Hi, small offices, shops and people working from home keep asking us for a metal cabinet with four lockable drawers, for papers and small goods. Each drawer needs its own lock and key. I'm planning on 20,000 a year, and it has to leave the factory at no more than 75 euros, bought parts included.

It'll stand beside a 740 mm desk and mustn't rise above it. Keep it within 470 mm wide and 450 mm deep, and under 22 kg. Every drawer should take A4 paper lying flat, in a stack up to 80 mm high, and carry 8 kg. It should open far enough that a sheet lifts straight out. People will walk close past the front, so with the keys out nothing may stand more than 5 mm proud of the drawer faces. Someone will tug at a locked drawer, so it has to hold against 150 N. The top should take a 20 kg printer. It lives indoors and gets wiped with a damp cloth. Most will stand against a wall, but some customers will leave theirs standing free. It mustn't fall on anyone with all the drawers full and open, so tell me plainly what the limits are.

We're a sheet-metal shop. There's no money for large forming dies that fold a whole big panel, and the assembly crew works with hand tools, so keep the fiddly fastening down.

# The design

**What has to be carried**

I design for a little more than the brief asks: 10 kg in a drawer, 200 N on a locked one and 300 N on the top. A drawer itself weighs about 2 kg, so a pair of slides carries 12 kg.

**Design decisions**

1. **One column of four drawers.** Two columns of two would be lower, but half of the 470 mm limit is 235 mm. Two slide spaces of 13.1 mm leave 209 mm, and A4 needs 210 mm before any sheet is counted. A single column adds up to 86 mm of plinth, four openings of 120 mm, three crossbars of 25 mm and a 25 mm lid, which is 666 mm. Width is 425 mm and depth 400 mm.

2. **Full-extension ball slides, bought.** The front takes up 26 mm of a drawer's depth, so an A4 sheet lying lengthwise needs 26 + 297 = 323 mm of travel. A two-part runner 350 mm long that keeps a quarter of its length engaged gives about 260 mm. A three-part slide of 35 x 350 mm gives 350 mm and is rated at 20 kg a pair.

3. **Uprights carry the drawers, not the side panels.** The fronts lie flush between 25 mm posts, so the slides sit 37 mm inside the side sheet. Folded uprights of 0.8 mm steel hold them there at front and rear. With a drawer out, each side carries about 59 N, centred some 163 mm in front of the cabinet. The front hook, 44 mm behind the face, then takes about 96 N, and the tail pushes up with about 37 N. On an 8 mm hook and a 0.8 mm edge, 96 N is 15 MPa.

4. **Slides that hook in.** Two screws in each of 16 slide members would add 32 screws. Stepped windows take the slides' hooks instead, and a barb stops them from lifting out. The rear windows taper from 35.4 to 34.9 mm, so they grip the 35 mm channel when its load reverses. This serves both the cost and the hand assembly.

5. **Sheet of 0.6 mm wherever folds can stiffen it.** About 12 kg of the cabinet is 0.6 mm steel. At 0.8 mm that would grow by 4 kg, to 25 kg in all, and miss the 22 kg limit. Uprights, top rail and drawer fronts are 0.8 mm.

6. **Welded and coated groups, joined afterwards.** One fully welded body would send a large, mostly empty box through the coating line, with deep corners that powder reaches badly. I make a back, two sides, a front frame, a bottom and a lid.
   - The frame's noses sit inside the side posts. A 24 mm tab on each side is bent behind its head, and one screw ties each foot.
   - The bottom snaps into support strips with four barbs.
   - The lid hooks under the top rail and takes six screws.

7. **Drawn collars for the screws.** A 0.6 mm sheet holds less than one turn of an M4 thread (pitch 0.7 mm). A collar makes it 1.9 mm, or 2.7 turns. There are 12 screws in the carcass and 12 in the drawers, cams included.

8. **The lock closes upwards.** The lock sits on the centre line, so a cam reaching a side post would have to be over 180 mm long. This one reaches 48 mm, up through the front's top flange and into the bar above. It enters by 9 mm, or 7.9 mm at the top rail. At 200 N it bears on the crossbar's edge with 200 / (18 x 0.6) = 19 MPa. The drawer gives about 2 mm before the cam meets the bar.

9. **A recessed moulded pull.** A bow handle breaks the 5 mm limit, and a plain hole puts fingers on a sheet edge. An ABS cup stands 1.2 mm proud and snaps in without screws. Its roof bears on a 1.5 mm steel backing, which spreads the force towards the front's flanges and is clamped by the lock's own nut.

10. **A stiffened top.** A hat section 15.6 mm deep runs from flange to flange under the lid. I estimate that it cuts the sag under 300 N on a small pad in the middle from about 7 mm to 1 mm, still to be tested.

11. **Tipping.** The empty cabinet resists with about 21 x 9.81 x 0.19 = 39 Nm, and 6 of these come from a 1.5 kg steel plate low on the back. One open drawer with 10 kg takes 23 Nm: 16 from its contents and 7 from its own weight moving forward. Two such drawers tip it. Ballast alone would use up the mass limit, so the back and rear uprights have holes for two 5 mm wall screws, 605 mm above the floor. All four drawers out leave 4 x 23 - 39 = 53 Nm, or 88 N on the pair, and about 120 N if someone also pulls forward with about 30 N.

**Making**

- Sides, back, lid and bottom: pierced and blanked in a die, folded on the brake. This avoids large forming dies, and asks for reliefs where flanges end and room for the punch.
- Drawer bodies and fronts: small rims, returns and tabs formed in the die, large folds on the brake. The front's long returns stop at 240 mm to let the punch in.
- Uprights, bars, strips, stiffeners, backings, paper stops and floor bracket: stamped from strip. One rear upright serves both sides, and one strip serves three places.
- Pull: injection moulded, drawn along its sloping pocket so that the mould needs no slide.
- Cam: blanked from 2 mm steel, tumbled and zinc plated.
- Plate against tipping: blanked from 3 mm steel and spot-welded to the back.
- Panels: powder coated, those of the carcass after spot-welding into their groups, and the drawer bodies with their paper stops welded in. Joints that slide or hook together have 0.2 to 0.5 mm of room for the coat.
- Bought: slides, locks, nuts, keys, washers and screws.

**Assembly**

1. Screw both sides to the back.
2. Lower the front frame in, push it forward, bend the two tabs behind it and screw its feet.
3. Lower the bottom in tilted and press it home.
4. Hook the lid under the rail, and screw it from inside.
5. Hook in the outer slide members, rear end first.
6. Fit backing, lock, pull and cam to each front. Hook on the body, drive two screws and add the inner slide members.
7. Push the drawers in and try the keys.
8. On site, take out the top drawer and screw the cabinet to the wall. Away from a wall, take out the two lower drawers and drive the floor screws through the holes in the rear support strip.

**Check against the brief**

- Size: met, 425 x 404 x 666 mm against 470 x 450 x 740 mm, including the 4 mm lock bezels.
- Mass: under 22 kg as drawn, with 21 kg bare and an estimated 0.6 kg of coat, but too close to count as met until a coated cabinet is weighed. The 0.4 kg left can't take both the interlock, which must still be weighed, and the heavier steel plate that tipping calls for, so mass must be saved in other parts.
- A4, 80 mm stack: met. The drawer is 316 mm wide between screw heads, 321 mm deep and 92 mm high inside.
- Sheet lifts straight out: met, with 324 mm clear between the front's top flange and the crossbar. With a back wall 365 mm behind the face, a sheet pushed against it would stay 15 mm under the bar, so the wall stands at 347 mm. A sheet could also slip in under the flange, so a paper stop 82 mm high stands in line with the flange's edge. That leaves 347 - 26 = 321 mm between them for the paper.
- 5 mm projection: met, 4 mm.
- 8 kg a drawer: met when screwed to a wall, on the slides' rating and the hook sums. Standing free, tipping limits the upper two drawers to less.
- No tipping with all drawers full and open: met only when screwed to a wall, **missed standing free**. Until it is screwed on, open one drawer at a time and put no more than 5 kg in each of the upper two. Before release, an interlock that lets out only one drawer at a time must be added, costed and tilt-tested, all within the 22 kg. With 8 kg of small goods on the front 210 mm of that drawer's floor, centred 350 - 26 - 105 = 219 mm ahead of the cabinet, and a 30 N pull, 17 + 7 + 17 = 41 Nm then stands against 39 Nm (33 Nm without the steel plate), and the cabinet still tips. So the plate must also grow, by more than 2 / (9.81 x 0.4) = 0.5 kg, before the tilt test. Away from a wall, all four drawers out and the same pull put (53 + 17) / 0.39 = 179 N on the two floor screws, and their bracket must be tested for that before it counts.
- 150 N on a locked drawer: **missed standing free**, to be tested on a wall. The sums for the cam are easy, but the pull's prong roots are the doubtful spot. Pull a sample to 200 N before release. Standing free and empty, the cabinet tips at about 67 N on the top pull (39 Nm / 0.58 m), so this target needs the wall screws too. Away from a wall, a 1.5 mm bracket at the foot of the back takes two 5 mm floor screws, with (150 x 0.58 - 39) / 0.39 = 123 N on the pair; its hold on the 0.6 mm sheet must be tested before release.
- 20 kg on top: to be tested. I expect local yielding from about 280 N, short of my own 300 N, so it shouldn't be sold as a seat. The lid or its stiffener must be made thicker until the sum clears 300 N.
- Four locks and keys: met, with a weakness. There are no partitions, so a locked drawer is safe only while the one above it is locked too. This stays open until the buyer says whether it will do. If not, three partitions must be added, at about 0.5 kg each in 0.6 mm sheet, for which the mass limit has no room yet.
- Damp wiping: to be tested on coated samples.
- 75 euros: not costed. Nor are the brake, welding and assembly hours for 20,000 a year worked out, which the price depends on. Hooked slides, shared parts, brake folding and few screws serve it. The interlock, steel plate, paper stops and floor bracket count against it, and must be priced with the rest. The model doesn't have the interlock yet.

design.py (build123d, millimetres) builds the pieces and their assembly, and ends with product, the parts list, where each made piece names the folder of its shop programs. Its other words: bodies: what moves as one, the first standing still; joins: how the copies of a body hold; joints: a tree, each at 0 in the pose drawn; after: joints that move first; holds_by: the pair that keeps a setting, or hand, or load; order: each copy with the way it comes from, and how far; show: about six seconds of the product at work; set: formed after fitting; carries: the load of its use; yearly: how many are made in a year; spec: the ratings, loads, sizes and flows of such a product.

FILE: design.py
"""Steel cabinet with four lockable drawers."""
from math import cos, degrees, pi, radians, sin, tan

from build123d import *


# Carcass
W, D, H = 425, 400, 666
BAR, PLINTH, OPEN_H, DRAWERS = 25, 86, 120, 4            # BAR: the face of posts, crossbars and top
LAP, LAP_DROP, LAP_R = 20, 6.5, 3                        # corner laps of the top
T, TF, TB = 0.6, 0.8, 1.5                                # panels and bars; uprights, rail and fronts; backings. Bend radius one thickness
PLAY, SEAM, FIT = 0.2, 0.3, 0.5                          # room in one punched hole, in a seam, and between coated, folded parts
CORNER, FRONT_CORNER, RELIEF = 1.5, 1.8, 1               # small openings where flanges end
POST_D, STEP, FRONT_STEP = 21, 22, 27                    # return of a post; the faces behind the rear and the front posts
FLANGE, LIP = 18, 8                                      # top flange of a side, and its raised lip
TOP_RETURN, TOP_RETURN_L, TOP_HOOK = 16, 260, 8          # side returns of the top, and its front return under the rail
STOP_W, STOP_L, STOP_LEAD, SLIT = 24, 23, 2, 1.5         # tab that is bent down behind the frame; its cut corner cams the frame forward
DIMPLE_D = 10                                            # seat of the screw that ties the foot of the frame to a post
FRAME_D, WELD_TAB, TAB_INSET = 52, 14, 3                 # depth of the front frame, end tabs of its bars
TRAY_H, TRAY_NOTCH = 18, 2                               # bottom panel, whose front flange stands behind the uprights
STRIP_OUT, STRIP_L, STRIP_Y = 26, 288, 226               # its support strips
BARB_W, BARB_L, BARB_RISE, BARB_Z, BARB_PITCH = 8, 9, 8, 8.5, 230   # its catches
HAT_W, HAT_H, HAT_FOOT, HAT_L = 36, 12, 12, 350          # its stiffener
TOP_HAT_H, TOP_HAT_L = 15, 420                           # stiffener of the top, from flange to flange
REAR_L, REAR_W, REAR_FOOT = 545, 25, 16                  # rear upright
RECESS_H, RECESS_LAND = 14, 4                            # its recesses for the screwdriver
PINCH = 0.5                                              # its windows narrow by this, to grip the lips of the slides' tails
VENT_D, VENT_PITCH, VENT_Z = 12, 105, 15                 # holes in the back
ANCHOR_D, ANCHOR_RISE = 6, 260                           # two 5 mm wall screws pass the rear uprights and the back, this far above half height
FOOT_HOLES, FOOT_D = (40, 90), 3.3                       # from each corner, for optional feet that are not fitted
BALLAST_W, BALLAST_H, BALLAST_T, BALLAST_Z = 260, 245, 3, 72   # steel plate against tipping, between the rear uprights
BRACKET_W, BRACKET_H, BRACKET_L = 84, 45, 20             # floor bracket, between the holes in the back
FLOOR_X, ACCESS_D = 30, 14                               # its two 5 mm floor screws, and the holes above them for screw and driver
PITCH, SIDE_H, OPEN_X, TRAY_X = OPEN_H + BAR, H - BAR, W / 2 - BAR, W / 2 - STRIP_OUT + FIT

# Drawer; heights count from the lower edge of its front
GAP = 2
FRONT_D, FRONT_RETURN, FRONT_RETURN_L = 26, 5, 240       # the long returns stop short of the ends, to let the brake's punch in
FLOOR_Z, BOX_H, BOX_D, RIM = 10, 93, 348, 8              # the back of an open drawer stays ahead of the crossbar
PAPER_W, PAPER_H, PAPER_FOOT, PAPER_LIP = 300, 82, 10, 6 # stop that keeps paper from under the front's top flange
TAB_Z, TAB_H, TAB_L = 80, 40, 16                         # screw tabs of the front
BENT_TAB, BENT_H, SLOT_H = 10, 28, 34                    # tabs of the body that are bent by hand, and their slots
BACKING_W, BACKING_H, BACKING_D = 135, 108, 10           # channel behind pull and lock
BACKING_ABOVE = 1.4                                      # its window follows the roof of the pull, and is level with the cut-out below, where the snaps catch
FRONT_W, FRONT_H = 2 * (OPEN_X - GAP), OPEN_H - 2 * GAP
LEVELS = [PLINTH + GAP + k * PITCH for k in range(DRAWERS)]

# Pull
PULL_W, PULL_H, PULL_R, PULL_Z, PULL_RIM = 125, 33.5, 7.5, 25, 3.3
PULL_PROUD, PULL_LAND, PULL_DEEP, PULL_FLOOR = 1.2, 1.4, 18, 46
PULL_WALL, PULL_LIP, PULL_ROOF, PULL_FILLET = 1.8, 1.4, 43, 0.5  # the roof rises behind the lip
PULL_DRAW, PULL_DRAFT, PULL_REACH = 45, 1.5, 38          # slope, side draft and length of the pocket
PULL_CUT_W, PULL_CUT_H, PULL_CUT_R = 122.4, 31.9, 6      # cut-out in the front
PULL_COVER, PULL_SEAT_W, PULL_SEAT_D = 0.7, 121, 2       # the rim hides its lower edge by this, on which the pull sits, and its other edges by more
SNAP, SNAP_X, SNAP_Y, SNAP_SLOPE = 0.8, 54, 3.3, 24      # catch, place and slope of two forks; lifted, their tips still pass front and backing (2.6 coated) by 0.3
FORK_W, FORK_L, FORK_T, FORK_SLOT = 13, 17, 1.4, 3       # each prong is its own spring and lead-in
FORK_ROOT, FORK_WEDGE, FORK_RIB = 4, 0.2, 12             # length that its rib holds; bevel of the tips, which takes up play; height of the rib

# Cam lock: standard 19 mm hole with 16 across flats, M19 x 1 nut, 8 mm square drive with an M4 screw
LOCK_Z = FRONT_H - 37
BEZEL_D, BEZEL_FACE, BEZEL_H, BEZEL_CHAMFER, PLUG_D = 22.5, 18.5, 4, 0.8, 14.5
KEYWAY_W, KEYWAY_T, KEYWAY_DISH = 11, 2, 5.5
LOCK_D, LOCK_AF, LOCK_L, NUT_AF, NUT_H = 19, 16, 12.8, 22, 3
BORE_D, PLUG_HEAD, SQUARE, THREAD_L = 12, 1.5, 8, 6.5
WASHER_D, WASHER_T = 14.2, 1.2
CAM_Y, CAM_T, CAM_W, CAM_REACH = 13, 2, 18, 48
SWING, GUIDE, STRIKE = (-12, 33), (1.5, 1), (2, 2)       # the cam's slots: their ends; room before and behind it in the front, and in the bar above
BLADE, KEY_Y = 12, 100                                   # each key is packed in its drawer

# Ball slide: standard 35 x 350 full-extension slide, hook mounted, in the middle of its side space of 12.7 to 13.5
SLIDE_H, SLIDE_L, SLIDE_W, STROKE = 35, 350, 13.1, 350
SLIDE_X, SLIDE_Y, SLIDE_Z = 175, 33, 40
CHANNEL_W, MEMBER_L, SLIDE_T, RACE, TAIL_LEAD = 10, 335, 1, 2.3, 1.5
MIDDLE_X, MIDDLE_H, INNER_W, INNER_H = 1.5, 25.6, 9, 18
BALL_R, BALLS_OUT, BALLS_IN, RUN = 2, (-5.5, 14.3), (-6.5, 9.7), 0.05   # ball rows and their play
HOOK_W, HOOK_L, HOOK_Z, CATCH, CATCH_H = 8, 5, 2.5, 6, 0.8
HOOK_OUT, HOOK_IN, HOOK_REAR = 11, 32, 315               # from the slide's front end
HOOK_LIFT, HOOK_PUSH, WINDOW_H, WINDOW_STEP = 7.5, 7, 10, 2
BOX_X, REAR_FACE, REAR_Z = SLIDE_X - SLIDE_W, STEP + T + TF, (LEVELS[0] + LEVELS[-1]) / 2 + SLIDE_Z
TAB_ROOT, TAB_SPAN = SLIDE_X - 3 * TF, (FRONT_STEP + TAB_INSET, FRAME_D - TAB_INSET)
NOSE_X, ANCHOR_X = OPEN_X + T + FIT, SLIDE_X - REAR_W - REAR_FOOT / 2

# Thread-forming screws M4 (DIN 7500) roll 2.7 turns or more into drawn collars, which a sheet-metal screw would cut through
PILOT, CLEAR, COLLAR_H = 3.65, 5, 1.3
TOP_SCREW_X, TOP_SCREW_Y = 100, 90
BACK_SCREWS = [(s * OPEN_X, D - POST_D / 2, REAR_Z + k * PITCH) for s in (1, -1) for k in (-1, 1)]
TOP_SCREWS = [*((s * (W / 2 - FLANGE / 2), y) for s in (1, -1) for y in (TOP_SCREW_Y, D - TOP_SCREW_Y)),
              *((s * TOP_SCREW_X, D - POST_D / 2) for s in (1, -1))]
FRONT_SCREW_Y, FRAME_SCREW = FRONT_D + TAB_L / 2, (BAR / 2, PLINTH / 2)


def folded(plane, points, start, end, t=T):
    """Sheet bent square: its section lies left of the points in plane, and runs from start to end on the third axis."""
    path = [Vector(p) for p in points]
    left = [(b - a).normalized().rotate(Axis.Z, 90) for a, b in zip(path, path[1:])]
    other = [p + n * t for p, n in zip(path, [left[0], *(a + b for a, b in zip(left, left[1:])), left[-1]])]
    way = Vector(*map(abs, plane.z_dir))
    with BuildPart() as sheet:
        with BuildSketch(Plane(way * start, plane.x_dir, plane.z_dir)) as section:
            Polygon(*path, *other[::-1], align=None)
            for p, q, a, b in zip(path[1:], other[1:], left, left[1:]):
                inside, outside = (q, p) if a.cross(b).Z > 0 else (p, q)
                fillet(section.vertices().sort_by_distance(inside)[0], t)
                fillet(section.vertices().sort_by_distance(outside)[0], 2 * t)
        extrude(amount=end - start, dir=way)
    return sheet.part


def block(xs, ys, zs):
    """A box between two values on each axis."""
    spans = [sorted(s) for s in (xs, ys, zs)]
    return Solid.make_box(*(b - a for a, b in spans), Plane([a for a, _ in spans]))


def collared(part, seats, t=T):
    """Draws a screw collar at each (point on the sheet, way that the collar points)."""
    with BuildPart() as sheet:
        add(part)
        with Locations(*[Plane(at, z_dir=way) for at, way in seats]):
            Cylinder((PILOT + t) / 2, COLLAR_H, align=(Align.CENTER, Align.CENTER, Align.MIN))
            Cylinder(PILOT / 2, 2 * (COLLAR_H + t), mode=Mode.SUBTRACT)
    return sheet.part


def cam_slot(z, before, behind):
    """A slot that the lock's cam swings into."""
    with BuildPart() as slot:
        with BuildSketch(Plane((sum(SWING) / 2, CAM_Y + (CAM_T + behind - before) / 2, z))):
            SlotOverall(SWING[1] - SWING[0], before + CAM_T + behind)
        extrude(amount=2, both=True)
    return slot.part


def hook_window():
    """Stepped window across x for a slide's front hook, which rests on z = 0."""
    side, top = HOOK_W / 2 + SEAM, WINDOW_H
    with BuildPart() as window:
        with BuildSketch(Plane.YZ):
            Polygon((-side, 0), (side, 0), (side, top), (-side - HOOK_PUSH, top), (-side - HOOK_PUSH, WINDOW_STEP), (-side, WINDOW_STEP), align=None)
        extrude(amount=2, both=True)
    return window.part


def make_right_side(tab_down=True):
    """Origin: outer front corner on the floor."""
    lip, tab = T - FLANGE, (FRAME_D + PLAY, FRAME_D + PLAY + STOP_W)
    with BuildPart() as side:
        add(folded(Plane.XY, [(-BAR, POST_D), (-BAR, 0), (0, 0), (0, D), (-BAR, D), (-BAR, D - POST_D)], 0, SIDE_H))
        with Locations((0, D / 2, 0), (0, D / 2, SIDE_H)):
            Box(4 * T, D - 2 * STEP, 6 * T, mode=Mode.SUBTRACT)
        add(folded(Plane.XZ, [(-BAR, 0), (0, 0), (0, SIDE_H), (lip, SIDE_H), (lip, SIDE_H + LIP)], STEP + RELIEF, D - STEP - RELIEF))
        for y in (tab[0] - SLIT, tab[1]):
            add(block((-BAR, lip + 2 * T), (y, y + SLIT), (SIDE_H - T, H)), mode=Mode.SUBTRACT)
        add(block((-BAR, lip + T), tab, (SIDE_H - T if tab_down else SIDE_H + T, H)), mode=Mode.SUBTRACT)
        root = Plane((lip + T, tab[0], SIDE_H), (-1, 0, 0), (0, 0, -1)) if tab_down else Plane((lip, tab[0], SIDE_H + T), (0, 0, 1), (-1, 0, 0))
        with BuildSketch(root) as stop:
            Rectangle(STOP_L if tab_down else STOP_L - 0.75 * pi * T, STOP_W, align=Align.MIN)
            chamfer(stop.vertices().group_by(Axis.X)[-1], STOP_LEAD)
        extrude(amount=T)
        for x, mode in ((T - BAR, Mode.ADD), (-BAR, Mode.SUBTRACT)):   # the dimple reaches across to the upright's nose
            with Locations(Plane((x, *FRAME_SCREW), z_dir=(1, 0, 0))):
                Cone(DIMPLE_D / 2 + FIT, DIMPLE_D / 2, FIT, align=(Align.CENTER, Align.CENTER, Align.MIN), mode=mode)
        with Locations(*[(x - W / 2, y, SIDE_H) for x, y in TOP_SCREWS[:2]], Plane((NOSE_X - W / 2, *FRAME_SCREW), z_dir=(1, 0, 0))):
            Hole(CLEAR / 2, 2 * T)
        with Locations(*[(-BAR / 2, y, T) for f in FOOT_HOLES for y in (f, D - f)]):
            Hole(FOOT_D / 2, 2 * T)
    return collared(side.part, [((T - BAR, y, z), (1, 0, 0)) for _, y, z in BACK_SCREWS[:2]])


def make_left_side(tab_down=True):
    return make_right_side(tab_down).mirror(Plane.YZ)


def make_back():
    """Origin: middle of the rear edge on the floor."""
    edge = [(OPEN_X + REAR_FOOT, -STEP), (OPEN_X, -STEP), (OPEN_X, 0)]
    with BuildPart() as back:
        add(folded(Plane.XY, edge + [(-x, y) for x, y in edge[::-1]], CORNER, SIDE_H - CORNER))
        add(folded(Plane.YZ, [(-POST_D, 0), (0, 0), (0, SIDE_H), (-STEP, SIDE_H), (-STEP, SIDE_H + LIP)], CORNER - OPEN_X, OPEN_X - CORNER))
        with Locations(*[Plane((x, y - D, z), z_dir=(x, 0, 0)) for x, y, z in BACK_SCREWS], *[Plane((x, y - D, SIDE_H)) for x, y in TOP_SCREWS[4:]]):
            Hole(CLEAR / 2, 2 * T)
        with Locations(*[(s * FLOOR_X, -BAR / 2, T) for s in (1, -1)]):
            Hole(ANCHOR_D / 2, 2 * T)
        with Locations(*[(s * (W / 2 - f), -BAR / 2, T) for f in FOOT_HOLES for s in (1, -1)]):
            Hole(FOOT_D / 2, 2 * T)
        with BuildSketch(Plane.XZ):
            with Locations((0, VENT_Z)), GridLocations(VENT_PITCH, 0, 4, 1):
                Circle(VENT_D / 2)
            with Locations((0, REAR_Z + ANCHOR_RISE)), GridLocations(2 * ANCHOR_X, 0, 2, 1):
                Circle(ANCHOR_D / 2)
        extrude(amount=T, mode=Mode.SUBTRACT)
    return back.part


def make_rear_upright():
    """Serves both sides. Origin: on the back panel, in the slides' mounting plane, at half height."""
    wall, face, x, z = -REAR_W, -STEP, CHANNEL_W / 2 + PLAY, SLIDE_H / 2 + PLAY
    with BuildPart() as upright:
        add(folded(Plane.XY, [(OPEN_X + REAR_FOOT - SLIDE_X, face), (wall, face), (wall, 0), (wall - REAR_FOOT, 0)], -REAR_L / 2, REAR_L / 2, TF))
        with BuildSketch(Plane.XZ.offset(STEP)), Locations((-CHANNEL_W / 2, 0)), GridLocations(0, PITCH, 1, DRAWERS):
            Polygon((x, -z), (x, z), (-x, z - PINCH / 2), (-x, PINCH / 2 - z), align=None)
        extrude(amount=TF, mode=Mode.SUBTRACT)
        with Locations(*[Plane((ANCHOR_X - SLIDE_X, 0, s * ANCHOR_RISE), z_dir=(0, 1, 0)) for s in (1, -1)]):
            Hole(ANCHOR_D / 2, 2 * TF)
        with Locations(*[(0, 0, z - REAR_Z) for _, _, z in BACK_SCREWS[:2]]):
            add(block((wall - TF, OPEN_X - SLIDE_X - RECESS_LAND), (face - TF, -RECESS_LAND), (-RECESS_H / 2, RECESS_H / 2)), mode=Mode.SUBTRACT)
    return upright.part


def make_support_strip():
    """One on each side, and one as the back's ledge. Origin: on the panel that it is welded to, level with its seat."""
    with BuildPart() as strip:
        add(folded(Plane.XZ, [(0, -2 * TRAY_H), (0, -TRAY_H), (-STRIP_OUT, -TRAY_H), (-STRIP_OUT, 0), (-STRIP_OUT - LIP, 0)], -STRIP_L / 2, STRIP_L / 2))
        with Locations((-STRIP_OUT, 0, -BARB_Z)), GridLocations(0, BARB_PITCH, 1, 2):
            Box(4 * T, BARB_W + 2, BARB_L + 2 * FIT, mode=Mode.SUBTRACT)
        with Locations(*[(T - BAR / 2, s * FLOOR_X, -TRAY_H) for s in (1, -1)]):   # used at the back, above the floor screws
            Hole(ACCESS_D / 2, 2 * T)
    return strip.part


def make_ballast_plate():
    """Origin: middle of its lower edge, on the back panel."""
    with BuildPart() as plate:
        Box(BALLAST_W, BALLAST_T, BALLAST_H, align=(Align.CENTER, Align.MAX, Align.MIN))
    return plate.part


def make_floor_bracket():
    """Origin: middle of its outer corner, on the back panel and its lower flange."""
    with BuildPart() as bracket:
        add(folded(Plane.YZ, [(-BRACKET_L, 0), (0, 0), (0, BRACKET_H)], -BRACKET_W / 2, BRACKET_W / 2, TB))
        with Locations(*[(s * FLOOR_X, T - BAR / 2, TB) for s in (1, -1)]):
            Hole(ANCHOR_D / 2, 2 * TB)
    return bracket.part


def make_right_upright():
    """Origin: in the slides' mounting plane, under the cabinet's front face."""
    nose, tip = NOSE_X - SLIDE_X, W / 2 - FLANGE - 1 - SLIDE_X
    with BuildPart() as upright:
        add(folded(Plane.XY, [(tip, FRAME_D), (0, FRAME_D), (0, FRONT_STEP), (nose, FRONT_STEP), (nose, T), (tip, T)], T, SIDE_H + WELD_TAB, TF))
        add(block((0, tip), (0, FRONT_STEP + TAB_INSET), (SIDE_H, H)), mode=Mode.SUBTRACT)
        with Locations(*[(0, SLIDE_Y + HOOK_OUT, z + SLIDE_Z - HOOK_Z) for z in LEVELS]):
            add(hook_window(), mode=Mode.SUBTRACT)
    return collared(upright.part, [((nose + TF, *FRAME_SCREW), (1, 0, 0))], TF)


def make_left_upright():
    return make_right_upright().mirror(Plane.YZ)


def frame_bar(height, lower_tab):
    """A channel, notched round the uprights, with weld tabs; the lower ones point up (1) or down (-1)."""
    with BuildPart() as bar:
        add(folded(Plane.YZ, [(FRAME_D, height), (0, height), (0, 0), (FRAME_D, 0)], 0, OPEN_X - SEAM))
        add(block((TAB_ROOT, OPEN_X), (FRONT_STEP - FIT, FRAME_D), (0, height)), mode=Mode.SUBTRACT)
        add(folded(Plane.XZ, [(TAB_ROOT, height - T), (SLIDE_X, height - T), (SLIDE_X, height + WELD_TAB)], *TAB_SPAN))
        lower = [(TAB_ROOT, 0), (SLIDE_X, 0), (SLIDE_X, WELD_TAB)] if lower_tab > 0 else [(SLIDE_X, -WELD_TAB), (SLIDE_X, T), (TAB_ROOT, T)]
        add(folded(Plane.XZ, lower, *TAB_SPAN))
        mirror(about=Plane.YZ)
    return bar.part


def make_crossbar():
    """Origin: middle of its lower front edge."""
    with BuildPart() as bar:
        add(frame_bar(BAR, -1))
        add(cam_slot(0, *STRIKE), mode=Mode.SUBTRACT)
    return bar.part


def make_plinth():
    """Origin: middle of its lower front edge."""
    with BuildPart() as plinth:
        add(frame_bar(PLINTH, 1))
        with Locations(*[(s * (W / 2 - f), BAR / 2, T) for f in FOOT_HOLES for s in (1, -1)]):
            Hole(FOOT_D / 2, 2 * T)
    return plinth.part


def make_top_rail():
    """Origin: level with its underside, in the middle of the cabinet's front face."""
    with BuildPart() as rail:
        add(folded(Plane.YZ, [(T + FIT, WELD_TAB), (T + FIT, 0), (FRAME_D, 0), (FRAME_D, WELD_TAB)], -TAB_ROOT, TAB_ROOT, TF))
        add(folded(Plane.XZ, [(-SLIDE_X, WELD_TAB), (-SLIDE_X, 0), (SLIDE_X, 0), (SLIDE_X, WELD_TAB)], *TAB_SPAN, TF))
        add(cam_slot(0, *STRIKE), mode=Mode.SUBTRACT)
    return rail.part


def make_bottom():
    """Origin: on its underside, midway between the catches."""
    x, low = TRAY_X, T - TRAY_H
    front, rear = FRAME_D + FIT - STRIP_Y, D - STRIP_OUT + FIT - STRIP_Y
    with BuildPart() as tray:
        add(folded(Plane.YZ, [(rear, low), (rear, T), (front, T), (front, low)], 0, x - TRAY_NOTCH))
        add(folded(Plane.XZ, [(x, low), (x, T), (0, T)], -rear + CORNER, rear - CORNER))
        roots = [(x - T / 2, s * BARB_PITCH / 2, -BARB_Z - BARB_L / 2) for s in (1, -1)]
        with Locations(*roots):
            Box(T, BARB_W, BARB_L, align=(Align.CENTER, Align.CENTER, Align.MIN), mode=Mode.SUBTRACT)
        with Locations(*[Location(p, (0, -BARB_RISE, 0)) for p in roots]):
            Box(T, BARB_W, BARB_L, align=(Align.CENTER, Align.CENTER, Align.MIN))
        mirror(about=Plane.YZ)
    return tray.part


def make_stiffener(height=HAT_H, length=HAT_L):
    """Origin: middle of the face that is welded."""
    with BuildPart() as hat:
        add(folded(Plane.YZ, [(HAT_W / 2 + HAT_FOOT, 0), (HAT_W / 2, 0), (HAT_W / 2, -height), (0, -height)], -length / 2, length / 2))
        mirror(about=Plane.XZ)
    return hat.part


def make_top_stiffener():
    return make_stiffener(TOP_HAT_H, TOP_HAT_L)


def make_top():
    """An inverted tray; its corner laps are spot-welded to its side flanges. Origin: middle of its underside."""
    x, y = W / 2 - T - SEAM, D / 2
    with BuildPart() as top:
        add(folded(Plane.YZ, [(y - POST_D, 0), (y, 0), (y, BAR), (0, BAR)], 0, x - CORNER))
        add(folded(Plane.XZ, [(x, CORNER), (x, BAR), (0, BAR)], 0, y - CORNER))
        add(folded(Plane.XZ, [(W / 2 - TOP_RETURN, 0), (x, 0), (x, BAR / 2)], 0, TOP_RETURN_L / 2))
        add(block((x - T, x), (TOP_RETURN_L / 2 + RELIEF, y - CORNER), (0, CORNER)))
        add(folded(Plane.XY, [(W / 2, y - CORNER), (W / 2, y), (x - CORNER, y)], CORNER, BAR - CORNER))
        with BuildSketch(Plane.YZ.offset(W / 2)) as lap:
            Polygon((y - LAP, 0), (y - CORNER, 0), (y - CORNER, BAR - CORNER), (y - LAP_DROP, BAR - LAP_DROP), (y - LAP, BAR - LAP_DROP), align=None)
            fillet(lap.vertices().group_by(Axis.X)[0].sort_by(Axis.Y)[-1], LAP_R)
        extrude(amount=-T)
        mirror(about=Plane.YZ)
        mirror(about=Plane.XZ)
        add(block((-x, x), (TOP_HOOK - y, POST_D - y), (0, T)), mode=Mode.SUBTRACT)
    return collared(top.part, [((u, v - y, T), (0, 0, 1)) for u, v in TOP_SCREWS])

def face_openings(above=0):
    """The holes for lock and pull."""
    with BuildSketch() as holes:
        with Locations((0, LOCK_Z)):
            Circle(LOCK_D / 2 + PLAY)
            Rectangle(LOCK_AF + 2 * PLAY, 2 * LOCK_D, mode=Mode.INTERSECT)
        add(arch(PULL_CUT_W, PULL_Z + PULL_COVER, PULL_Z + PULL_COVER + PULL_CUT_H + above, PULL_CUT_R))
    return holes.sketch


def make_drawer_front():
    """Origin: middle of the lower edge of its face."""
    x, corner, tab = FRONT_W / 2, FRONT_CORNER, BOX_X + TF
    with BuildPart() as front:
        add(folded(Plane.YZ, [(FRONT_D - corner, FRONT_H), (0, FRONT_H), (0, 0), (FRONT_D - corner, 0)], 0, x - corner, TF))
        add(folded(Plane.YZ, [(FRONT_D, FRONT_H - FRONT_RETURN), (FRONT_D, FRONT_H), (0, FRONT_H), (0, 0), (FRONT_D, 0), (FRONT_D, FRONT_RETURN)], 0, FRONT_RETURN_L / 2, TF))
        add(folded(Plane.XY, [(0, 0), (x, 0), (x, FRONT_D), (BOX_X + corner, FRONT_D)], corner, FRONT_H - corner, TF))
        add(folded(Plane.XY, [(tab + corner, FRONT_D), (tab, FRONT_D), (tab, FRONT_D + TAB_L)], TAB_Z - TAB_H / 2, TAB_Z + TAB_H / 2, TF))
        mirror(about=Plane.YZ)
        with BuildSketch(Plane.XZ):
            add(face_openings())
        extrude(amount=-TF, mode=Mode.SUBTRACT)
        add(cam_slot(FRONT_H, *GUIDE), mode=Mode.SUBTRACT)
    return collared(front.part, [((s * tab, FRONT_SCREW_Y, TAB_Z), (s, 0, 0)) for s in (1, -1)], TF)


def make_front_backing():
    """Clamped by the lock's nut, it spreads the pull's force over the face, up to the flanges. Origin: as the front's."""
    x, low = BACKING_W / 2, (FRONT_H - BACKING_H) / 2
    with BuildPart() as backing:
        add(folded(Plane.XY, [(-x, TF + BACKING_D), (-x, TF), (x, TF), (x, TF + BACKING_D)], low, low + BACKING_H, TB))
        with BuildSketch(Plane.XZ):
            add(face_openings(BACKING_ABOVE))
        extrude(amount=-TF - TB, mode=Mode.SUBTRACT)
    return backing.part

def make_drawer_body(tabs_bent=True):
    """The floor's lip hooks into the front's lower return. Origin: level with the floor's underside, in the middle of the drawer's face."""
    rim, low, tab_z, slide_z = BOX_H - T, BOX_H - RIM, TAB_Z - FLOOR_Z, SLIDE_Z - FLOOR_Z
    wall, outside, unbent = (BOX_X - T, BOX_X), BOX_X + T + SEAM, BENT_TAB - (2 - 0.75 * pi) * T
    lip, back_tab = FRONT_D - TF - PLAY, (tab_z - BENT_H / 2, tab_z + BENT_H / 2)
    with BuildPart() as body:
        add(folded(Plane.YZ, [(lip, -RIM), (lip, 0), (BOX_D, 0), (BOX_D, rim), (BOX_D + RIM, rim), (BOX_D + RIM, low)], 0, BOX_X - CORNER))
        add(folded(Plane.XZ, [(0, 0), (BOX_X, 0), (BOX_X, BOX_H / 2)], lip + CORNER, BOX_D - CORNER))
        add(block(wall, (TF + PLAY, BOX_D + RIM), (CORNER, BOX_H - CORNER)))
        # the slide's rear hook passes the edge of the back
        add(block((BOX_X - 4 * T, BOX_X - T), (BOX_D - 2 * T, BOX_D + T), (slide_z - HOOK_W / 2 - 1, slide_z + HOOK_W / 2 + 1)), mode=Mode.SUBTRACT)
        add(folded(Plane.XZ, [(BOX_X, BOX_H / 2), (BOX_X, rim), (BOX_X + RIM, rim), (BOX_X + RIM, low)], FRONT_STEP, BOX_D - CORNER))
        # screw hole, windows for the slide's two hooks and its barb, slot for the back's tab
        with Locations(Plane((BOX_X, FRONT_SCREW_Y, tab_z), z_dir=(1, 0, 0))):
            Hole(CLEAR / 2, 2 * T)
        add(Pos(BOX_X, SLIDE_Y + HOOK_IN, slide_z + HOOK_Z) * hook_window().mirror(Plane.XY), mode=Mode.SUBTRACT)
        with BuildSketch(Plane.YZ.offset(BOX_X)):
            with Locations((SLIDE_Y + HOOK_REAR + FIT, slide_z + HOOK_W / 2)):
                Rectangle(HOOK_PUSH + 2, HOOK_W + 1, align=Align.MAX)
            with Locations((SLIDE_Y + HOOK_OUT, slide_z)):
                Rectangle(CATCH + 2 * SEAM, CATCH + 2 * SEAM)
            with Locations((BOX_D - T, tab_z)):
                Rectangle(3 * T, SLOT_H)
        extrude(amount=-T, mode=Mode.SUBTRACT)
        # the back's tabs pass through the sides and are bent flat
        if tabs_bent:
            add(folded(Plane.XY, [(outside, BOX_D - BENT_TAB), (outside, BOX_D), (BOX_X - CORNER, BOX_D)], *back_tab))
        else:
            add(block((BOX_X - CORNER, outside - 2 * T + unbent), (BOX_D - T, BOX_D), back_tab))
        mirror(about=Plane.YZ)
    return body.part


def make_paper_stop():
    """Its foot is welded to the drawer's floor. Origin: on that floor, in the middle of the face that the paper meets."""
    with BuildPart() as stop:
        add(folded(Plane.YZ, [(-PAPER_LIP, PAPER_H - T), (-T, PAPER_H - T), (-T, 0), (PAPER_FOOT, 0)], -PAPER_W / 2, PAPER_W / 2))
    return stop.part


def arch(width, low, high, radius):
    """A rectangle with round upper corners."""
    with BuildSketch() as outline:
        with Locations((0, low)):
            Rectangle(width, high - low, align=(Align.CENTER, Align.MIN))
        fillet(outline.vertices().group_by(Axis.Y)[-1], radius)
    return outline.sketch


def pull_cup(wall, start):
    """The pull's sloping pocket from depth start on, grown by wall."""
    floor, roof, draw = radians(PULL_FLOOR), radians(PULL_ROOF), radians(PULL_DRAW)
    with BuildPart() as cup:
        for y in (start, PULL_DEEP + wall):
            low = PULL_LAND + (y + PULL_PROUD) * tan(floor) - wall / cos(floor)
            high = PULL_H - PULL_RIM + (y - PULL_LIP) * tan(roof) + wall / cos(roof)
            with BuildSketch(Plane.XZ.offset(-y)):
                add(arch(PULL_W - 2 * (PULL_RIM - wall + (y - PULL_LIP) * tan(radians(PULL_DRAFT))), low, high, PULL_R - PULL_RIM + wall))
        loft()
        split(bisect_by=Plane(z_dir=(0, cos(draw), sin(draw)), origin=(0, 0, 0)).offset(PULL_REACH + wall), keep=Keep.BOTTOM)
        fillet(cup.edges().filter_by(lambda edge: edge.center().Y > start + 1), PULL_FILLET + wall)
    return cup.part


def pull_pocket():
    """The room for the fingers, with its mouth."""
    with BuildPart() as pocket:
        with BuildSketch(Plane.XZ.offset(PULL_PROUD)):
            add(arch(PULL_W - 2 * PULL_RIM, PULL_LAND, PULL_H - PULL_RIM, PULL_R - PULL_RIM))
        extrude(amount=-PULL_PROUD - PULL_LIP)
        split(bisect_by=Plane((0, -PULL_PROUD, PULL_LAND), z_dir=(0, -sin(radians(PULL_FLOOR)), cos(radians(PULL_FLOOR)))))
        add(pull_cup(0, PULL_LIP))
    return pocket.part


def pull_seat():
    """The room under the pull's seat; the back of the rim is bevelled there, so that the mould needs no slide."""
    low = PULL_COVER - PULL_SEAT_D * tan(radians(PULL_DRAW - PULL_DRAFT))
    with BuildPart() as seat:
        with BuildSketch(Plane.YZ):
            Polygon((0, PULL_COVER), (-PULL_SEAT_D, low), (PULL_SEAT_D, low), (PULL_SEAT_D, PULL_COVER), align=None)
        extrude(amount=PULL_SEAT_W / 2, both=True)
    return seat.part


def pull_fork():
    """Two prongs that spring up past a rib, which hangs them under the pull's floor. Origin: between the lower edges of their tips."""
    with BuildPart() as fork:
        with BuildSketch(Plane.YZ):
            Polygon((0, 0), (FORK_L, 0), (FORK_L, FORK_T), (-FORK_WEDGE, FORK_T), align=None)
        extrude(amount=FORK_W / 2, both=True)
        draft(fork.faces().filter_by(Axis.X), Plane.XY.offset(FORK_T), -PULL_DRAFT)
        with BuildSketch():
            SlotOverall(2 * (FORK_L - FORK_ROOT), FORK_SLOT, rotation=90)
        extrude(amount=FORK_T, taper=PULL_DRAFT, mode=Mode.SUBTRACT)
        with BuildSketch(Plane((0, FORK_L, FORK_T))):
            Rectangle(FORK_T, FORK_L + SNAP_Y, align=(Align.CENTER, Align.MAX))
        extrude(amount=FORK_RIB, taper=PULL_DRAFT)
    return fork.part


def fork_place(x=0):
    """Where a fork lies in the pull: its tips point at the backing, just behind the window's lower edge."""
    return Pos(x, SNAP_Y, PULL_COVER - SNAP) * Rot(SNAP_SLOPE, 0, 0)


def make_pull():
    """Its forks stand near the side walls, where the floor is stiff. Origin: middle of its lower edge, on the drawer's face."""
    with BuildPart() as pull:
        with Locations(fork_place(SNAP_X), fork_place(-SNAP_X)):
            add(pull_fork())
        split(bisect_by=Plane.XZ, keep=Keep.BOTTOM)
        with BuildSketch(Plane.XZ):
            add(arch(PULL_W, 0, PULL_H, PULL_R))
        extrude(amount=PULL_PROUD)
        add(pull_cup(PULL_WALL, 0))
        add(pull_seat(), mode=Mode.SUBTRACT)
        add(pull_pocket(), mode=Mode.SUBTRACT)
    return pull.part


def make_lock_housing():
    """Origin: on its axis, at the drawer's face."""
    with BuildPart() as housing:
        with BuildSketch(Plane.XZ):
            Circle(LOCK_D / 2)
            Rectangle(LOCK_AF, LOCK_D, mode=Mode.INTERSECT)
        extrude(amount=-LOCK_L)
        with Locations(Plane.XZ):
            Cone(BEZEL_D / 2, BEZEL_FACE / 2, BEZEL_H, align=(Align.CENTER, Align.CENTER, Align.MIN))
        with Locations(Plane.XZ.offset(BEZEL_H)):
            CounterBoreHole(BORE_D / 2 + RUN, PLUG_D / 2 + RUN, PLUG_HEAD + RUN)
        chamfer(housing.edges().group_by(Axis.Y)[0].sort_by(SortBy.RADIUS)[0], BEZEL_CHAMFER)
    return housing.part


def make_lock_plug():
    """Its wafers hold it at each end of the quarter turn while the key is out."""
    with BuildPart() as plug:
        with BuildSketch(Plane.XZ.offset(BEZEL_H)):
            Circle(PLUG_D / 2)
        extrude(amount=-PLUG_HEAD)
        with BuildSketch(Plane.XZ.offset(BEZEL_H)):
            Circle(BORE_D / 2)
        extrude(amount=-BEZEL_H - CAM_Y)
        with BuildSketch(Plane.XZ.offset(-CAM_Y)):
            RectangleRounded(SQUARE, SQUARE, 1.5)
        extrude(amount=PLAY - CAM_T)
        with BuildSketch(Plane.XZ.offset(BEZEL_H)):
            Rectangle(KEYWAY_W, KEYWAY_T)
        extrude(amount=-BLADE, mode=Mode.SUBTRACT)
        with Locations(Plane.XZ.offset(BEZEL_H)):
            Cone(KEYWAY_T, KEYWAY_DISH / 2, 1, align=(Align.CENTER, Align.CENTER, Align.MAX), mode=Mode.SUBTRACT)
        with Locations(Plane.ZX.offset(CAM_Y + CAM_T)):
            Hole(2, THREAD_L)
    return plug.part


def make_lock_nut():
    with BuildPart() as nut:
        with BuildSketch(Plane.XZ):
            RegularPolygon(NUT_AF / 2, 6, major_radius=False)
            Circle(LOCK_D / 2, mode=Mode.SUBTRACT)
        extrude(amount=-NUT_H)
    return nut.part


def make_cam():
    """Origin: on the lock's axis, on the cam's front face."""
    with BuildPart() as cam:
        with BuildSketch(Plane.XZ):
            with Locations(((CAM_REACH - CAM_W / 2) / 2, 0)):
                SlotOverall(CAM_REACH + CAM_W / 2, CAM_W)
            RectangleRounded(SQUARE + PLAY, SQUARE + PLAY, 1, mode=Mode.SUBTRACT)
        extrude(amount=-CAM_T)
    return cam.part


def make_cam_washer():
    # dished and toothed to lock the cam's screw, drawn as it lies when pressed flat
    with BuildPart() as washer:
        with BuildSketch():
            Circle(WASHER_D / 2)
            Circle(2.05, mode=Mode.SUBTRACT)
        extrude(amount=WASHER_T)
    return washer.part


def make_key():
    with BuildPart() as key:
        with BuildSketch():
            RectangleRounded(22, 16, 3)
            with Locations((0, 4)):
                SlotOverall(14, 3, mode=Mode.SUBTRACT)
        extrude(amount=KEYWAY_T - PLAY)
        with BuildSketch():
            bits = [(4, -8), (4, -10), (2.8, -11.5), (4, -13), (3.2, -14.5), (4, -16), (4, -17), (1, -8 - BLADE)]
            Polygon(*[(-x, y) for x, y in bits], *bits[::-1], align=None)
        extrude(amount=KEYWAY_T - PLAY)
    return key.part


def make_screw(d, length, point):
    """Pan head with cross recess; origin under the head."""
    with BuildPart() as screw:
        with BuildSketch(Plane.XZ):
            Polygon((0, -length), (d / 2 - point, -length), (d / 2, 2 * point - length), (d / 2, 0), (4, 0), (4, 1.5), (2.5, 3.1), (0, 3.1), align=None)
        revolve(axis=Axis.Z)
        with Locations((0, 0, 3.1)), PolarLocations(0, 2, angular_range=180):
            Box(4.4, 1, 3.6, mode=Mode.SUBTRACT)
    return screw.part


def hook(t):
    """A slide's hook for sheet t: it stands out along x, bears on z = 0 and points down."""
    gap = t + SEAM
    with BuildPart() as finger:
        with BuildSketch(Plane.XZ):
            Polygon((0, 0), (gap, 0), (gap, -HOOK_L), (gap + SLIDE_T, -HOOK_L), (gap + SLIDE_T, SLIDE_T), (0, SLIDE_T), align=None)
        extrude(amount=HOOK_W / 2, both=True)
    return finger.part


def catch():
    """A slide's barb: a ramp that stands out along x and ends square at z = 0."""
    with BuildPart() as barb:
        with BuildSketch(Plane.XZ):
            Polygon((0, -CATCH), (CATCH_H, 0), (0, 0), align=None)
        extrude(amount=CATCH / 2, both=True)
    return barb.part


def balls(row, play=0):
    with BuildSketch() as rows:
        with Locations(row, (row[0], -row[1])):
            Circle(BALL_R + play)
    return rows.sketch


def make_outer_member():
    """Right hand. Origin of all three members: the middle of the slide's front end, in its mounting plane."""
    with BuildPart() as member:
        with BuildSketch(Plane.XZ):
            RectangleRounded(CHANNEL_W, SLIDE_H, 2, align=(Align.MAX, Align.CENTER))
            with Locations((-SLIDE_T, 0)):
                Rectangle(CHANNEL_W, SLIDE_H - 2 * RACE, align=(Align.MAX, Align.CENTER), mode=Mode.SUBTRACT)
            add(balls(BALLS_OUT, RUN), mode=Mode.SUBTRACT)
        extrude(amount=-SLIDE_L)
        with BuildSketch(Plane.YZ), Locations((SLIDE_L, SLIDE_H / 2), (SLIDE_L, -SLIDE_H / 2)):
            RegularPolygon(TAIL_LEAD, 4)
        extrude(amount=-CHANNEL_W, mode=Mode.SUBTRACT)
        add(Pos(0, HOOK_OUT, -HOOK_Z) * hook(TF))
        add(Pos(0, HOOK_OUT, WINDOW_H - HOOK_Z - FIT) * catch())
    return member.part


def make_middle_member():
    with BuildPart() as member:
        with BuildSketch(Plane.XZ):
            with Locations((-MIDDLE_X, 0)):
                Rectangle(CHANNEL_W - MIDDLE_X, MIDDLE_H, align=(Align.MAX, Align.CENTER))
            with Locations((-MIDDLE_X - SLIDE_T, 0)):
                Rectangle(CHANNEL_W, MIDDLE_H - 3 * SLIDE_T, align=(Align.MAX, Align.CENTER), mode=Mode.SUBTRACT)
            add(balls(BALLS_OUT))
            add(balls(BALLS_IN))
        extrude(amount=-MEMBER_L)
    return member.part


def make_inner_member():
    with BuildPart() as member:
        with BuildSketch(Plane.XZ):
            with Locations((-SLIDE_W, 0)):
                Rectangle(INNER_W, INNER_H, align=(Align.MIN, Align.CENTER))
            with Locations((SLIDE_T - SLIDE_W, 0)):
                Rectangle(INNER_W, INNER_H - 2 * RACE, align=(Align.MIN, Align.CENTER), mode=Mode.SUBTRACT)
            add(balls(BALLS_IN, RUN), mode=Mode.SUBTRACT)
        extrude(amount=-MEMBER_L)
        add(Pos(-SLIDE_W, HOOK_IN, HOOK_Z) * Rot(0, 180, 0) * hook(T))
        add(Pos(-SLIDE_W, HOOK_REAR) * Rot(90, 0, 0) * Rot(0, 0, 180) * hook(T))
        add(Pos(-SLIDE_W, HOOK_OUT, -CATCH / 2) * Rot(0, 180, 0) * catch())
    return member.part


if __name__ == "__main__":
    strip, rear_upright, crossbar, paper_stop = make_support_strip(), make_rear_upright(), make_crossbar(), make_paper_stop()
    front, backing, body, pull, cam = make_drawer_front(), make_front_backing(), make_drawer_body(), make_pull(), make_cam()
    housing, plug, nut, washer, key = make_lock_housing(), make_lock_plug(), make_lock_nut(), make_cam_washer(), make_key()
    screw, front_screw, cam_screw = make_screw(4, 8, 0.5), make_screw(4, 6, 0.5), make_screw(4, 6, 0.3)
    outer, middle, inner = make_outer_member(), make_middle_member(), make_inner_member()
    left_outer, left_middle, left_inner = (m.mirror(Plane.YZ) for m in (outer, middle, inner))
    right_slides, left_slides = ([Pos(s * SLIDE_X, SLIDE_Y, z + SLIDE_Z) for z in LEVELS] for s in (1, -1))
    locks = [Pos(0, 0, z + LOCK_Z) for z in LEVELS]
    assembly = Compound(children=[
        Pos(0, D) * make_back(),  # Back panel-1
        *[Pos(0, D - T, REAR_Z) * Rot(0, a, 0) * Pos(SLIDE_X, 0) * rear_upright for a in (0, 180)],  # Rear upright
        Pos(W / 2, 0) * make_right_side(),  # Right side-1
        Pos(-W / 2, 0) * make_left_side(),  # Left side-1
        Pos(W / 2 - T, STRIP_Y, PLINTH - T) * strip,  # Support strip-1
        Pos(T - W / 2, STRIP_Y, PLINTH - T) * Rot(0, 0, 180) * strip,  # Support strip-2
        Pos(0, D - T, PLINTH - T) * Rot(0, 0, 90) * strip,  # Support strip-3
        Pos(0, D - T, BALLAST_Z) * make_ballast_plate(),  # Ballast plate-1
        Pos(0, D - T, T) * make_floor_bracket(),  # Floor bracket-1
        Pos(SLIDE_X, 0) * make_right_upright(),  # Right upright-1
        Pos(-SLIDE_X, 0) * make_left_upright(),  # Left upright-1
        Location() * make_plinth(),  # Plinth-1
        *[Pos(0, 0, z - GAP + OPEN_H) * crossbar for z in LEVELS[:-1]],  # Crossbar
        Pos(0, 0, SIDE_H + T + FIT) * make_top_rail(),  # Top rail-1
        Pos(0, STRIP_Y, PLINTH - T) * make_bottom(),  # Bottom panel-1
        Pos(0, STRIP_Y, PLINTH - T) * make_stiffener(),  # Stiffener-1
        Pos(0, D / 2, SIDE_H) * make_top(),  # Top panel-1
        Pos(0, D / 2, H - T) * make_top_stiffener(),  # Top stiffener-1
        *[Pos(x - x / OPEN_X * T, y, z) * Rot(0, -90 * x / OPEN_X, 0) * screw for x, y, z in BACK_SCREWS],  # Screw
        *[Pos(x, y, SIDE_H - T) * Rot(180, 0, 0) * screw for x, y in TOP_SCREWS],  # Screw
        *[Pos(s * (NOSE_X - T), *FRAME_SCREW) * Rot(0, -90 * s, 0) * screw for s in (1, -1)],  # Screw
        *[Pos(s * (BOX_X - T), FRONT_SCREW_Y, z + TAB_Z) * Rot(0, -90 * s, 0) * front_screw for z in LEVELS for s in (1, -1)],  # Front screw
        *[Pos(0, 0, z) * front for z in LEVELS],  # Drawer front
        *[Pos(0, 0, z) * backing for z in LEVELS],  # Front backing
        *[Pos(0, 0, z + FLOOR_Z) * body for z in LEVELS],  # Drawer body
        *[Pos(0, FRONT_D, z + FLOOR_Z + T) * paper_stop for z in LEVELS],  # Paper stop
        *[Pos(0, 0, z + PULL_Z) * pull for z in LEVELS],  # Pull
        *[at * housing for at in locks],  # Lock housing
        *[at * plug for at in locks],  # Lock plug
        *[at * Pos(0, TF + TB) * nut for at in locks],  # Lock nut
        *[at * Pos(0, CAM_Y) * cam for at in locks],  # Cam
        *[at * Pos(0, CAM_Y + CAM_T) * Rot(-90, 0, 0) * washer for at in locks],  # Cam washer
        *[at * Pos(0, CAM_Y + CAM_T + WASHER_T) * Rot(-90, 0, 0) * cam_screw for at in locks],  # Cam screw
        *[Pos(0, KEY_Y, z + FLOOR_Z + T) * key for z in LEVELS],  # Key
        *[at * outer for at in right_slides],  # Right slide outer
        *[at * middle for at in right_slides],  # Right slide middle
        *[at * inner for at in right_slides],  # Right slide inner
        *[at * left_outer for at in left_slides],  # Left slide outer
        *[at * left_middle for at in left_slides],  # Left slide middle
        *[at * left_inner for at in left_slides],  # Left slide inner
    ])

HANDS = {"Right": 1, "Left": -1}
NUMBERS = list(enumerate(LEVELS, 1))
PANELS = ("Back panel", "Rear upright", "Right side", "Left side", "Support strip", "Right upright", "Left upright", "Plinth",
          "Crossbar", "Top rail", "Bottom panel", "Stiffener", "Top panel", "Top stiffener", "Drawer front", "Front backing", "Drawer body",
          "Ballast plate", "Floor bracket", "Paper stop")
BARS = ["Plinth-1", "Crossbar-1", "Crossbar-2", "Crossbar-3", "Top rail-1"]
LOCK = "wafer cam lock 19 x 13, quarter turn"
TILT, PULL_TILT, TOP_TILT, TRAY_TILT = 10, 38, 1.6, 30   # degrees at which the backing, the pull, the top and the bottom go in


def put(copies, way, travel):
    return {"put": [copies] if isinstance(copies, str) else copies, "from": way, "travel": travel}


def swung(copies, y, z, angle, path):
    """Pieces that leave by a turn about x, then along the path."""
    return {"put": copies, "turn": {"at": [0, y, z], "axis": [1, 0, 0], "angle": angle}, "path": path}


def hooked(copies, y, z, span, lift, out):
    """A slide member leaves by swinging its front hook free, then forward, then sideways."""
    swing = lift * HOOK_LIFT / span
    return swung(copies, y, z, -degrees(swing), [[0, -HOOK_PUSH, HOOK_PUSH * swing], *out])

def runs(body, on, x, z):
    """One stage of a slide, which gives half of the stroke."""
    return {"name": body, "type": "slide", "on": on, "moves": body, "at": [x, SLIDE_Y, z + SLIDE_Z], "axis": [0, -1, 0], "range": [0, STROKE / 2]}


def drawn(n, out):
    return {f"{body} {n}": out / 2 for body in ("right runner", "left runner", "drawer")}


def front_screws(n):
    return [f"Front screw-{2 * n - 1}", f"Front screw-{2 * n}"]


def drawer_steps(n, z):
    return [
        {"put": [f"Drawer front-{n}"]},
        swung([f"Front backing-{n}"], TF, z + (FRONT_H + BACKING_H) / 2, TILT, [[0, 9, 0], [0, 0, -6], [0, 40, 0]]),
        put([f"Lock housing-{n}", f"Lock plug-{n}"], [0, -1, 0], 25),
        put(f"Lock nut-{n}", [0, 1, 0], 30),
        swung([f"Pull-{n}"], 0, z + PULL_Z + PULL_H, -PULL_TILT, [[0, -40, -40 * tan(radians(PULL_DRAW - PULL_TILT))]]),
        *[put(f"{name}-{n}", [0, 1, 0], 30) for name in ("Cam", "Cam washer", "Cam screw")],
        {"group": f"body {n}", "steps": [{"put": [f"Drawer body-{n}"]}, put(f"Paper stop-{n}", [0, 0, 1], 100)]},   # welded, then coated
        {"put": [f"@body {n}"], "path": [[0, 0, FRONT_RETURN], [0, 50, 0]]},
        *[put(name, [-s, 0, 0], 20) for name, s in zip(front_screws(n), HANDS.values())],
        *[hooked([f"{hand} slide inner-{n}"], SLIDE_Y + HOOK_REAR, z + SLIDE_Z + HOOK_W / 2, HOOK_REAR - HOOK_IN, -1, [[40 * s, 0, 0]]) for hand, s in HANDS.items()],
        put(f"Key-{n}", [0, 0, 1], 100),
    ]


product = {
    "name": "Steel cabinet with four lockable drawers",
    "yearly": 20000,
    "pieces": {
        # set: tabs bent by hand; those of a drawer body close it on itself, before it is fitted
        **{name: {"folder": name.lower().replace(" ", "_"), "material": "steel DC01", "finish": "#e4e4e0 paint",
                  **({"set": True} if name in ("Right side", "Left side", "Drawer body") else {})} for name in PANELS},
        "Pull": {"folder": "pull", "material": "ABS", "finish": "#e4e4e0 plastic"},
        "Cam": {"folder": "cam", "material": "mild steel S235", "finish": "zinc steel"},
        **{name: {"bought": f"thread-forming screw DIN 7500 C M4 x {length}", "material": "steel", "finish": "zinc steel", "grams": grams,
                  "threads": [{"male": True, "d": 4, "pitch": -0.7, "from": [0, 0, 0], "to": [0, 0, -length]}]}
           for name, length, grams in (("Screw", 8, 1.6), ("Front screw", 6, 1.4))},
        "Cam screw": {"bought": "ISO7045 M4x6"},
        "Cam washer": {"bought": "serrated contact washer NF E 25-511 L M4", "material": "steel", "finish": "zinc steel", "grams": 1.3},
        "Lock housing": {"bought": LOCK, "material": "zinc", "finish": "chrome", "grams": 16,
                         "threads": [{"male": True, "d": LOCK_D, "pitch": 1, "from": [0, 0, 0], "to": [0, LOCK_L, 0]}]},
        "Lock plug": {"bought": LOCK, "material": "zinc", "finish": "chrome", "grams": 12,
                      "threads": [{"male": False, "d": 4, "pitch": 0.7, "from": [0, CAM_Y + CAM_T - PLAY, 0], "to": [0, CAM_Y + CAM_T - THREAD_L, 0]}]},
        "Lock nut": {"bought": "cam lock nut M19 x 1", "material": "steel", "finish": "zinc steel", "grams": 3,
                     "threads": [{"male": False, "d": LOCK_D, "pitch": 1, "from": [0, 0, 0], "to": [0, NUT_H, 0]}]},
        "Key": {"bought": "key, cut to the lock's code", "material": "brass", "finish": "nickel", "grams": 6},   # one of each pair
        # end stops, buffer and release lever are inside each slide and are not drawn
        **{f"{hand} slide {member}": {"bought": f"full-extension ball slide 35 x 350, hook mounted, with hold-in buffer and release lever, {hand.lower()} hand, 20 kg a pair",
                                      "material": "steel", "finish": "zinc steel", "grams": grams}
           for hand in HANDS for member, grams in (("outer", 140), ("middle", 130), ("inner", 85))},
    },
    "bodies": {
        "carcass": ["Back panel-1"],
        **{f"{hand.lower()} runner {n}": [f"{hand} slide middle-{n}"] for hand in HANDS for n, _ in NUMBERS},
        **{f"drawer {n}": [f"{name}-{n}" for name in ("Drawer body", "Paper stop", "Drawer front", "Front backing", "Pull", "Lock housing", "Lock nut", "Key", "Right slide inner", "Left slide inner")]
           + front_screws(n) for n, _ in NUMBERS},
        **{f"plug {n}": [f"{name}-{n}" for name in ("Lock plug", "Cam", "Cam washer", "Cam screw")] for n, _ in NUMBERS},
    },

    "joins": [
        # all welds are spot welds; the top's four laps are welded too, to the top itself, which no pair can name
        # the welded frame is screwed to both posts at its foot, and held in them by the bent tabs at its head
        *[[piece, "Back panel-1", "weld"] for piece in ("Rear upright-1", "Rear upright-2", "Support strip-3", "Ballast plate-1", "Floor bracket-1")],
        ["Support strip-1", "Right side-1", "weld"],
        ["Support strip-2", "Left side-1", "weld"],
        ["Stiffener-1", "Bottom panel-1", "weld"],
        *[[f"Paper stop-{n}", f"Drawer body-{n}", "weld"] for n, _ in NUMBERS],
        ["Top stiffener-1", "Top panel-1", "weld"],
        *[[bar, f"{hand} upright-1", "weld"] for bar in BARS for hand in HANDS],
        *[["Bottom panel-1", f"Support strip-{k}", "snap"] for k in (1, 2)],
        *[[f"{hand} slide outer-{n}", f"{hand} upright-1", "snap"] for hand in HANDS for n, _ in NUMBERS],
        *[[f"{hand} slide inner-{n}", f"Drawer body-{n}", "snap"] for hand in HANDS for n, _ in NUMBERS],
        *[[f"Pull-{n}", f"{sheet}-{n}", "snap"] for sheet in ("Drawer front", "Front backing") for n, _ in NUMBERS],   # through both, as one wall
        *[[f"Key-{n}", f"Drawer body-{n}", "rests"] for n, _ in NUMBERS],
    ],
    "joints": [joint for n, z in NUMBERS for joint in (
        # a drawer rides on both runners, and comes right out only when its two release levers are pressed
        runs(f"right runner {n}", "carcass", SLIDE_X, z),
        runs(f"drawer {n}", f"right runner {n}", BOX_X, z),
        {**runs(f"left runner {n}", "carcass", -SLIDE_X, z), "after": {f"drawer {n}": STROKE / 2}},   # the drawer draws it along
        # turned by the key: free at 0, and at 90 the cam stands in the bar above and bars the shut drawer
        {"name": f"lock {n}", "type": "hinge", "on": f"drawer {n}", "moves": f"plug {n}", "at": [0, 0, z + LOCK_Z], "axis": [0, -1, 0], "range": [0, 90],
         "holds_by": [f"Lock plug-{n}", f"Lock housing-{n}"]})],
    "order": [
        # back, sides, frame, bottom and top are each welded and then coated before they meet; each slide is split to be fitted
        {"put": ["Back panel-1"]},
        put(["Rear upright-1", "Rear upright-2", "Support strip-3", "Ballast plate-1", "Floor bracket-1"], [0, -1, 0], 60),
        *[step for k, (hand, s) in enumerate(HANDS.items(), 1) for step in (
            {"group": f"{hand} side", "steps": [{"put": [f"{hand} side-1"]}, put(f"Support strip-{k}", [-s, 0, 0], 60)]},
            put(f"@{hand} side", [s, 0, 0], 80),
            put([f"Screw-{2 * k - 1}", f"Screw-{2 * k}"], [-s, 0, 0], 60))],
        {"group": "front frame", "steps": [{"put": ["Left upright-1"]}, put(BARS, [1, 0, 0], 60), put("Right upright-1", [1, 0, 0], 60)]},
        {"put": ["@front frame"], "path": [[0, STEP, 0], [0, 0, H]]},   # then the sides' tabs are bent down behind it
        *[{"put": [f"Screw-{k}"], "path": [[-s * OPEN_X / 2, 0, 0], [0, D / 2, 0], [0, 0, H]]} for k, s in enumerate(HANDS.values(), 11)],
        {"group": "bottom", "steps": [{"put": ["Bottom panel-1"]}, put("Stiffener-1", [0, 0, -1], 40)]},
        swung(["@bottom"], FRAME_D + FIT, PLINTH, TRAY_TILT, [[0, STOP_W + 2, TRAY_H], [0, 0, H]]),
        {"group": "top", "steps": [{"put": ["Top panel-1"]},   # its stiffener goes in ahead of the side returns
                                   {"put": ["Top stiffener-1"], "path": [[0, -(TOP_RETURN_L + HAT_W) / 2 - HAT_FOOT - RELIEF, 0], [0, 0, -40]]}]},
        swung(["@top"], 0, SIDE_H, TOP_TILT, [[0, -TOP_HOOK - 2, 0], [0, 0, 60]]),
        *[{"put": [f"Screw-{k}"], "path": [[0, 0, -OPEN_H / 2], [-x / 2, 0, 0], [0, -D, 0]]} for k, (x, _) in enumerate(TOP_SCREWS, 5)],
        *[hooked([f"{hand} slide outer-{n}", f"{hand} slide middle-{n}"], D - REAR_FACE, z + SLIDE_Z, D - REAR_FACE - SLIDE_Y - HOOK_OUT, 1, [[-40 * s, 0, 0], [0, -D, 0]])
          for n, z in NUMBERS for hand, s in HANDS.items()],
        *[step for n, z in NUMBERS for step in ({"group": f"drawer {n}", "steps": drawer_steps(n, z)}, put(f"@drawer {n}", [0, -1, 0], D))],
    ],
    "show": [
        {"move": drawn(4, STROKE), "seconds": 1.2},
        {"move": {"lock 4": 90}, "seconds": 0.5},
        {"move": {"lock 4": 0}, "seconds": 0.4},
        {"move": drawn(4, 0), "seconds": 1.1},
        {"move": {"lock 4": 90}, "seconds": 0.5},
        {"move": drawn(2, STROKE), "seconds": 1.2},
        {"move": drawn(2, 0), "seconds": 1.1},
    ],
    # It has no interlock. For these loads it must be screwed to a wall through its rear uprights, with screws
    # that suit the wall (120 N on the two). Until then one drawer is opened at a time, and the upper two take 50 N each. The top is no seat.
    "carries": [{"on": [f"Drawer body-{n}"], "newtons": 100} for n, _ in NUMBERS] + [{"on": ["Top panel-1"], "newtons": 300}],
    "spec": {"size": [W, D + BEZEL_H, H], "grams": 21000,   # the fingers pull behind the upper lip, and the roof bears on the backing
             "loads": [{"on": "Pull-4", "newtons": 200, "way": [0, -1, 0], "at": [0, PULL_LIP, LEVELS[-1] + PULL_Z + PULL_H - PULL_RIM]}]},
}
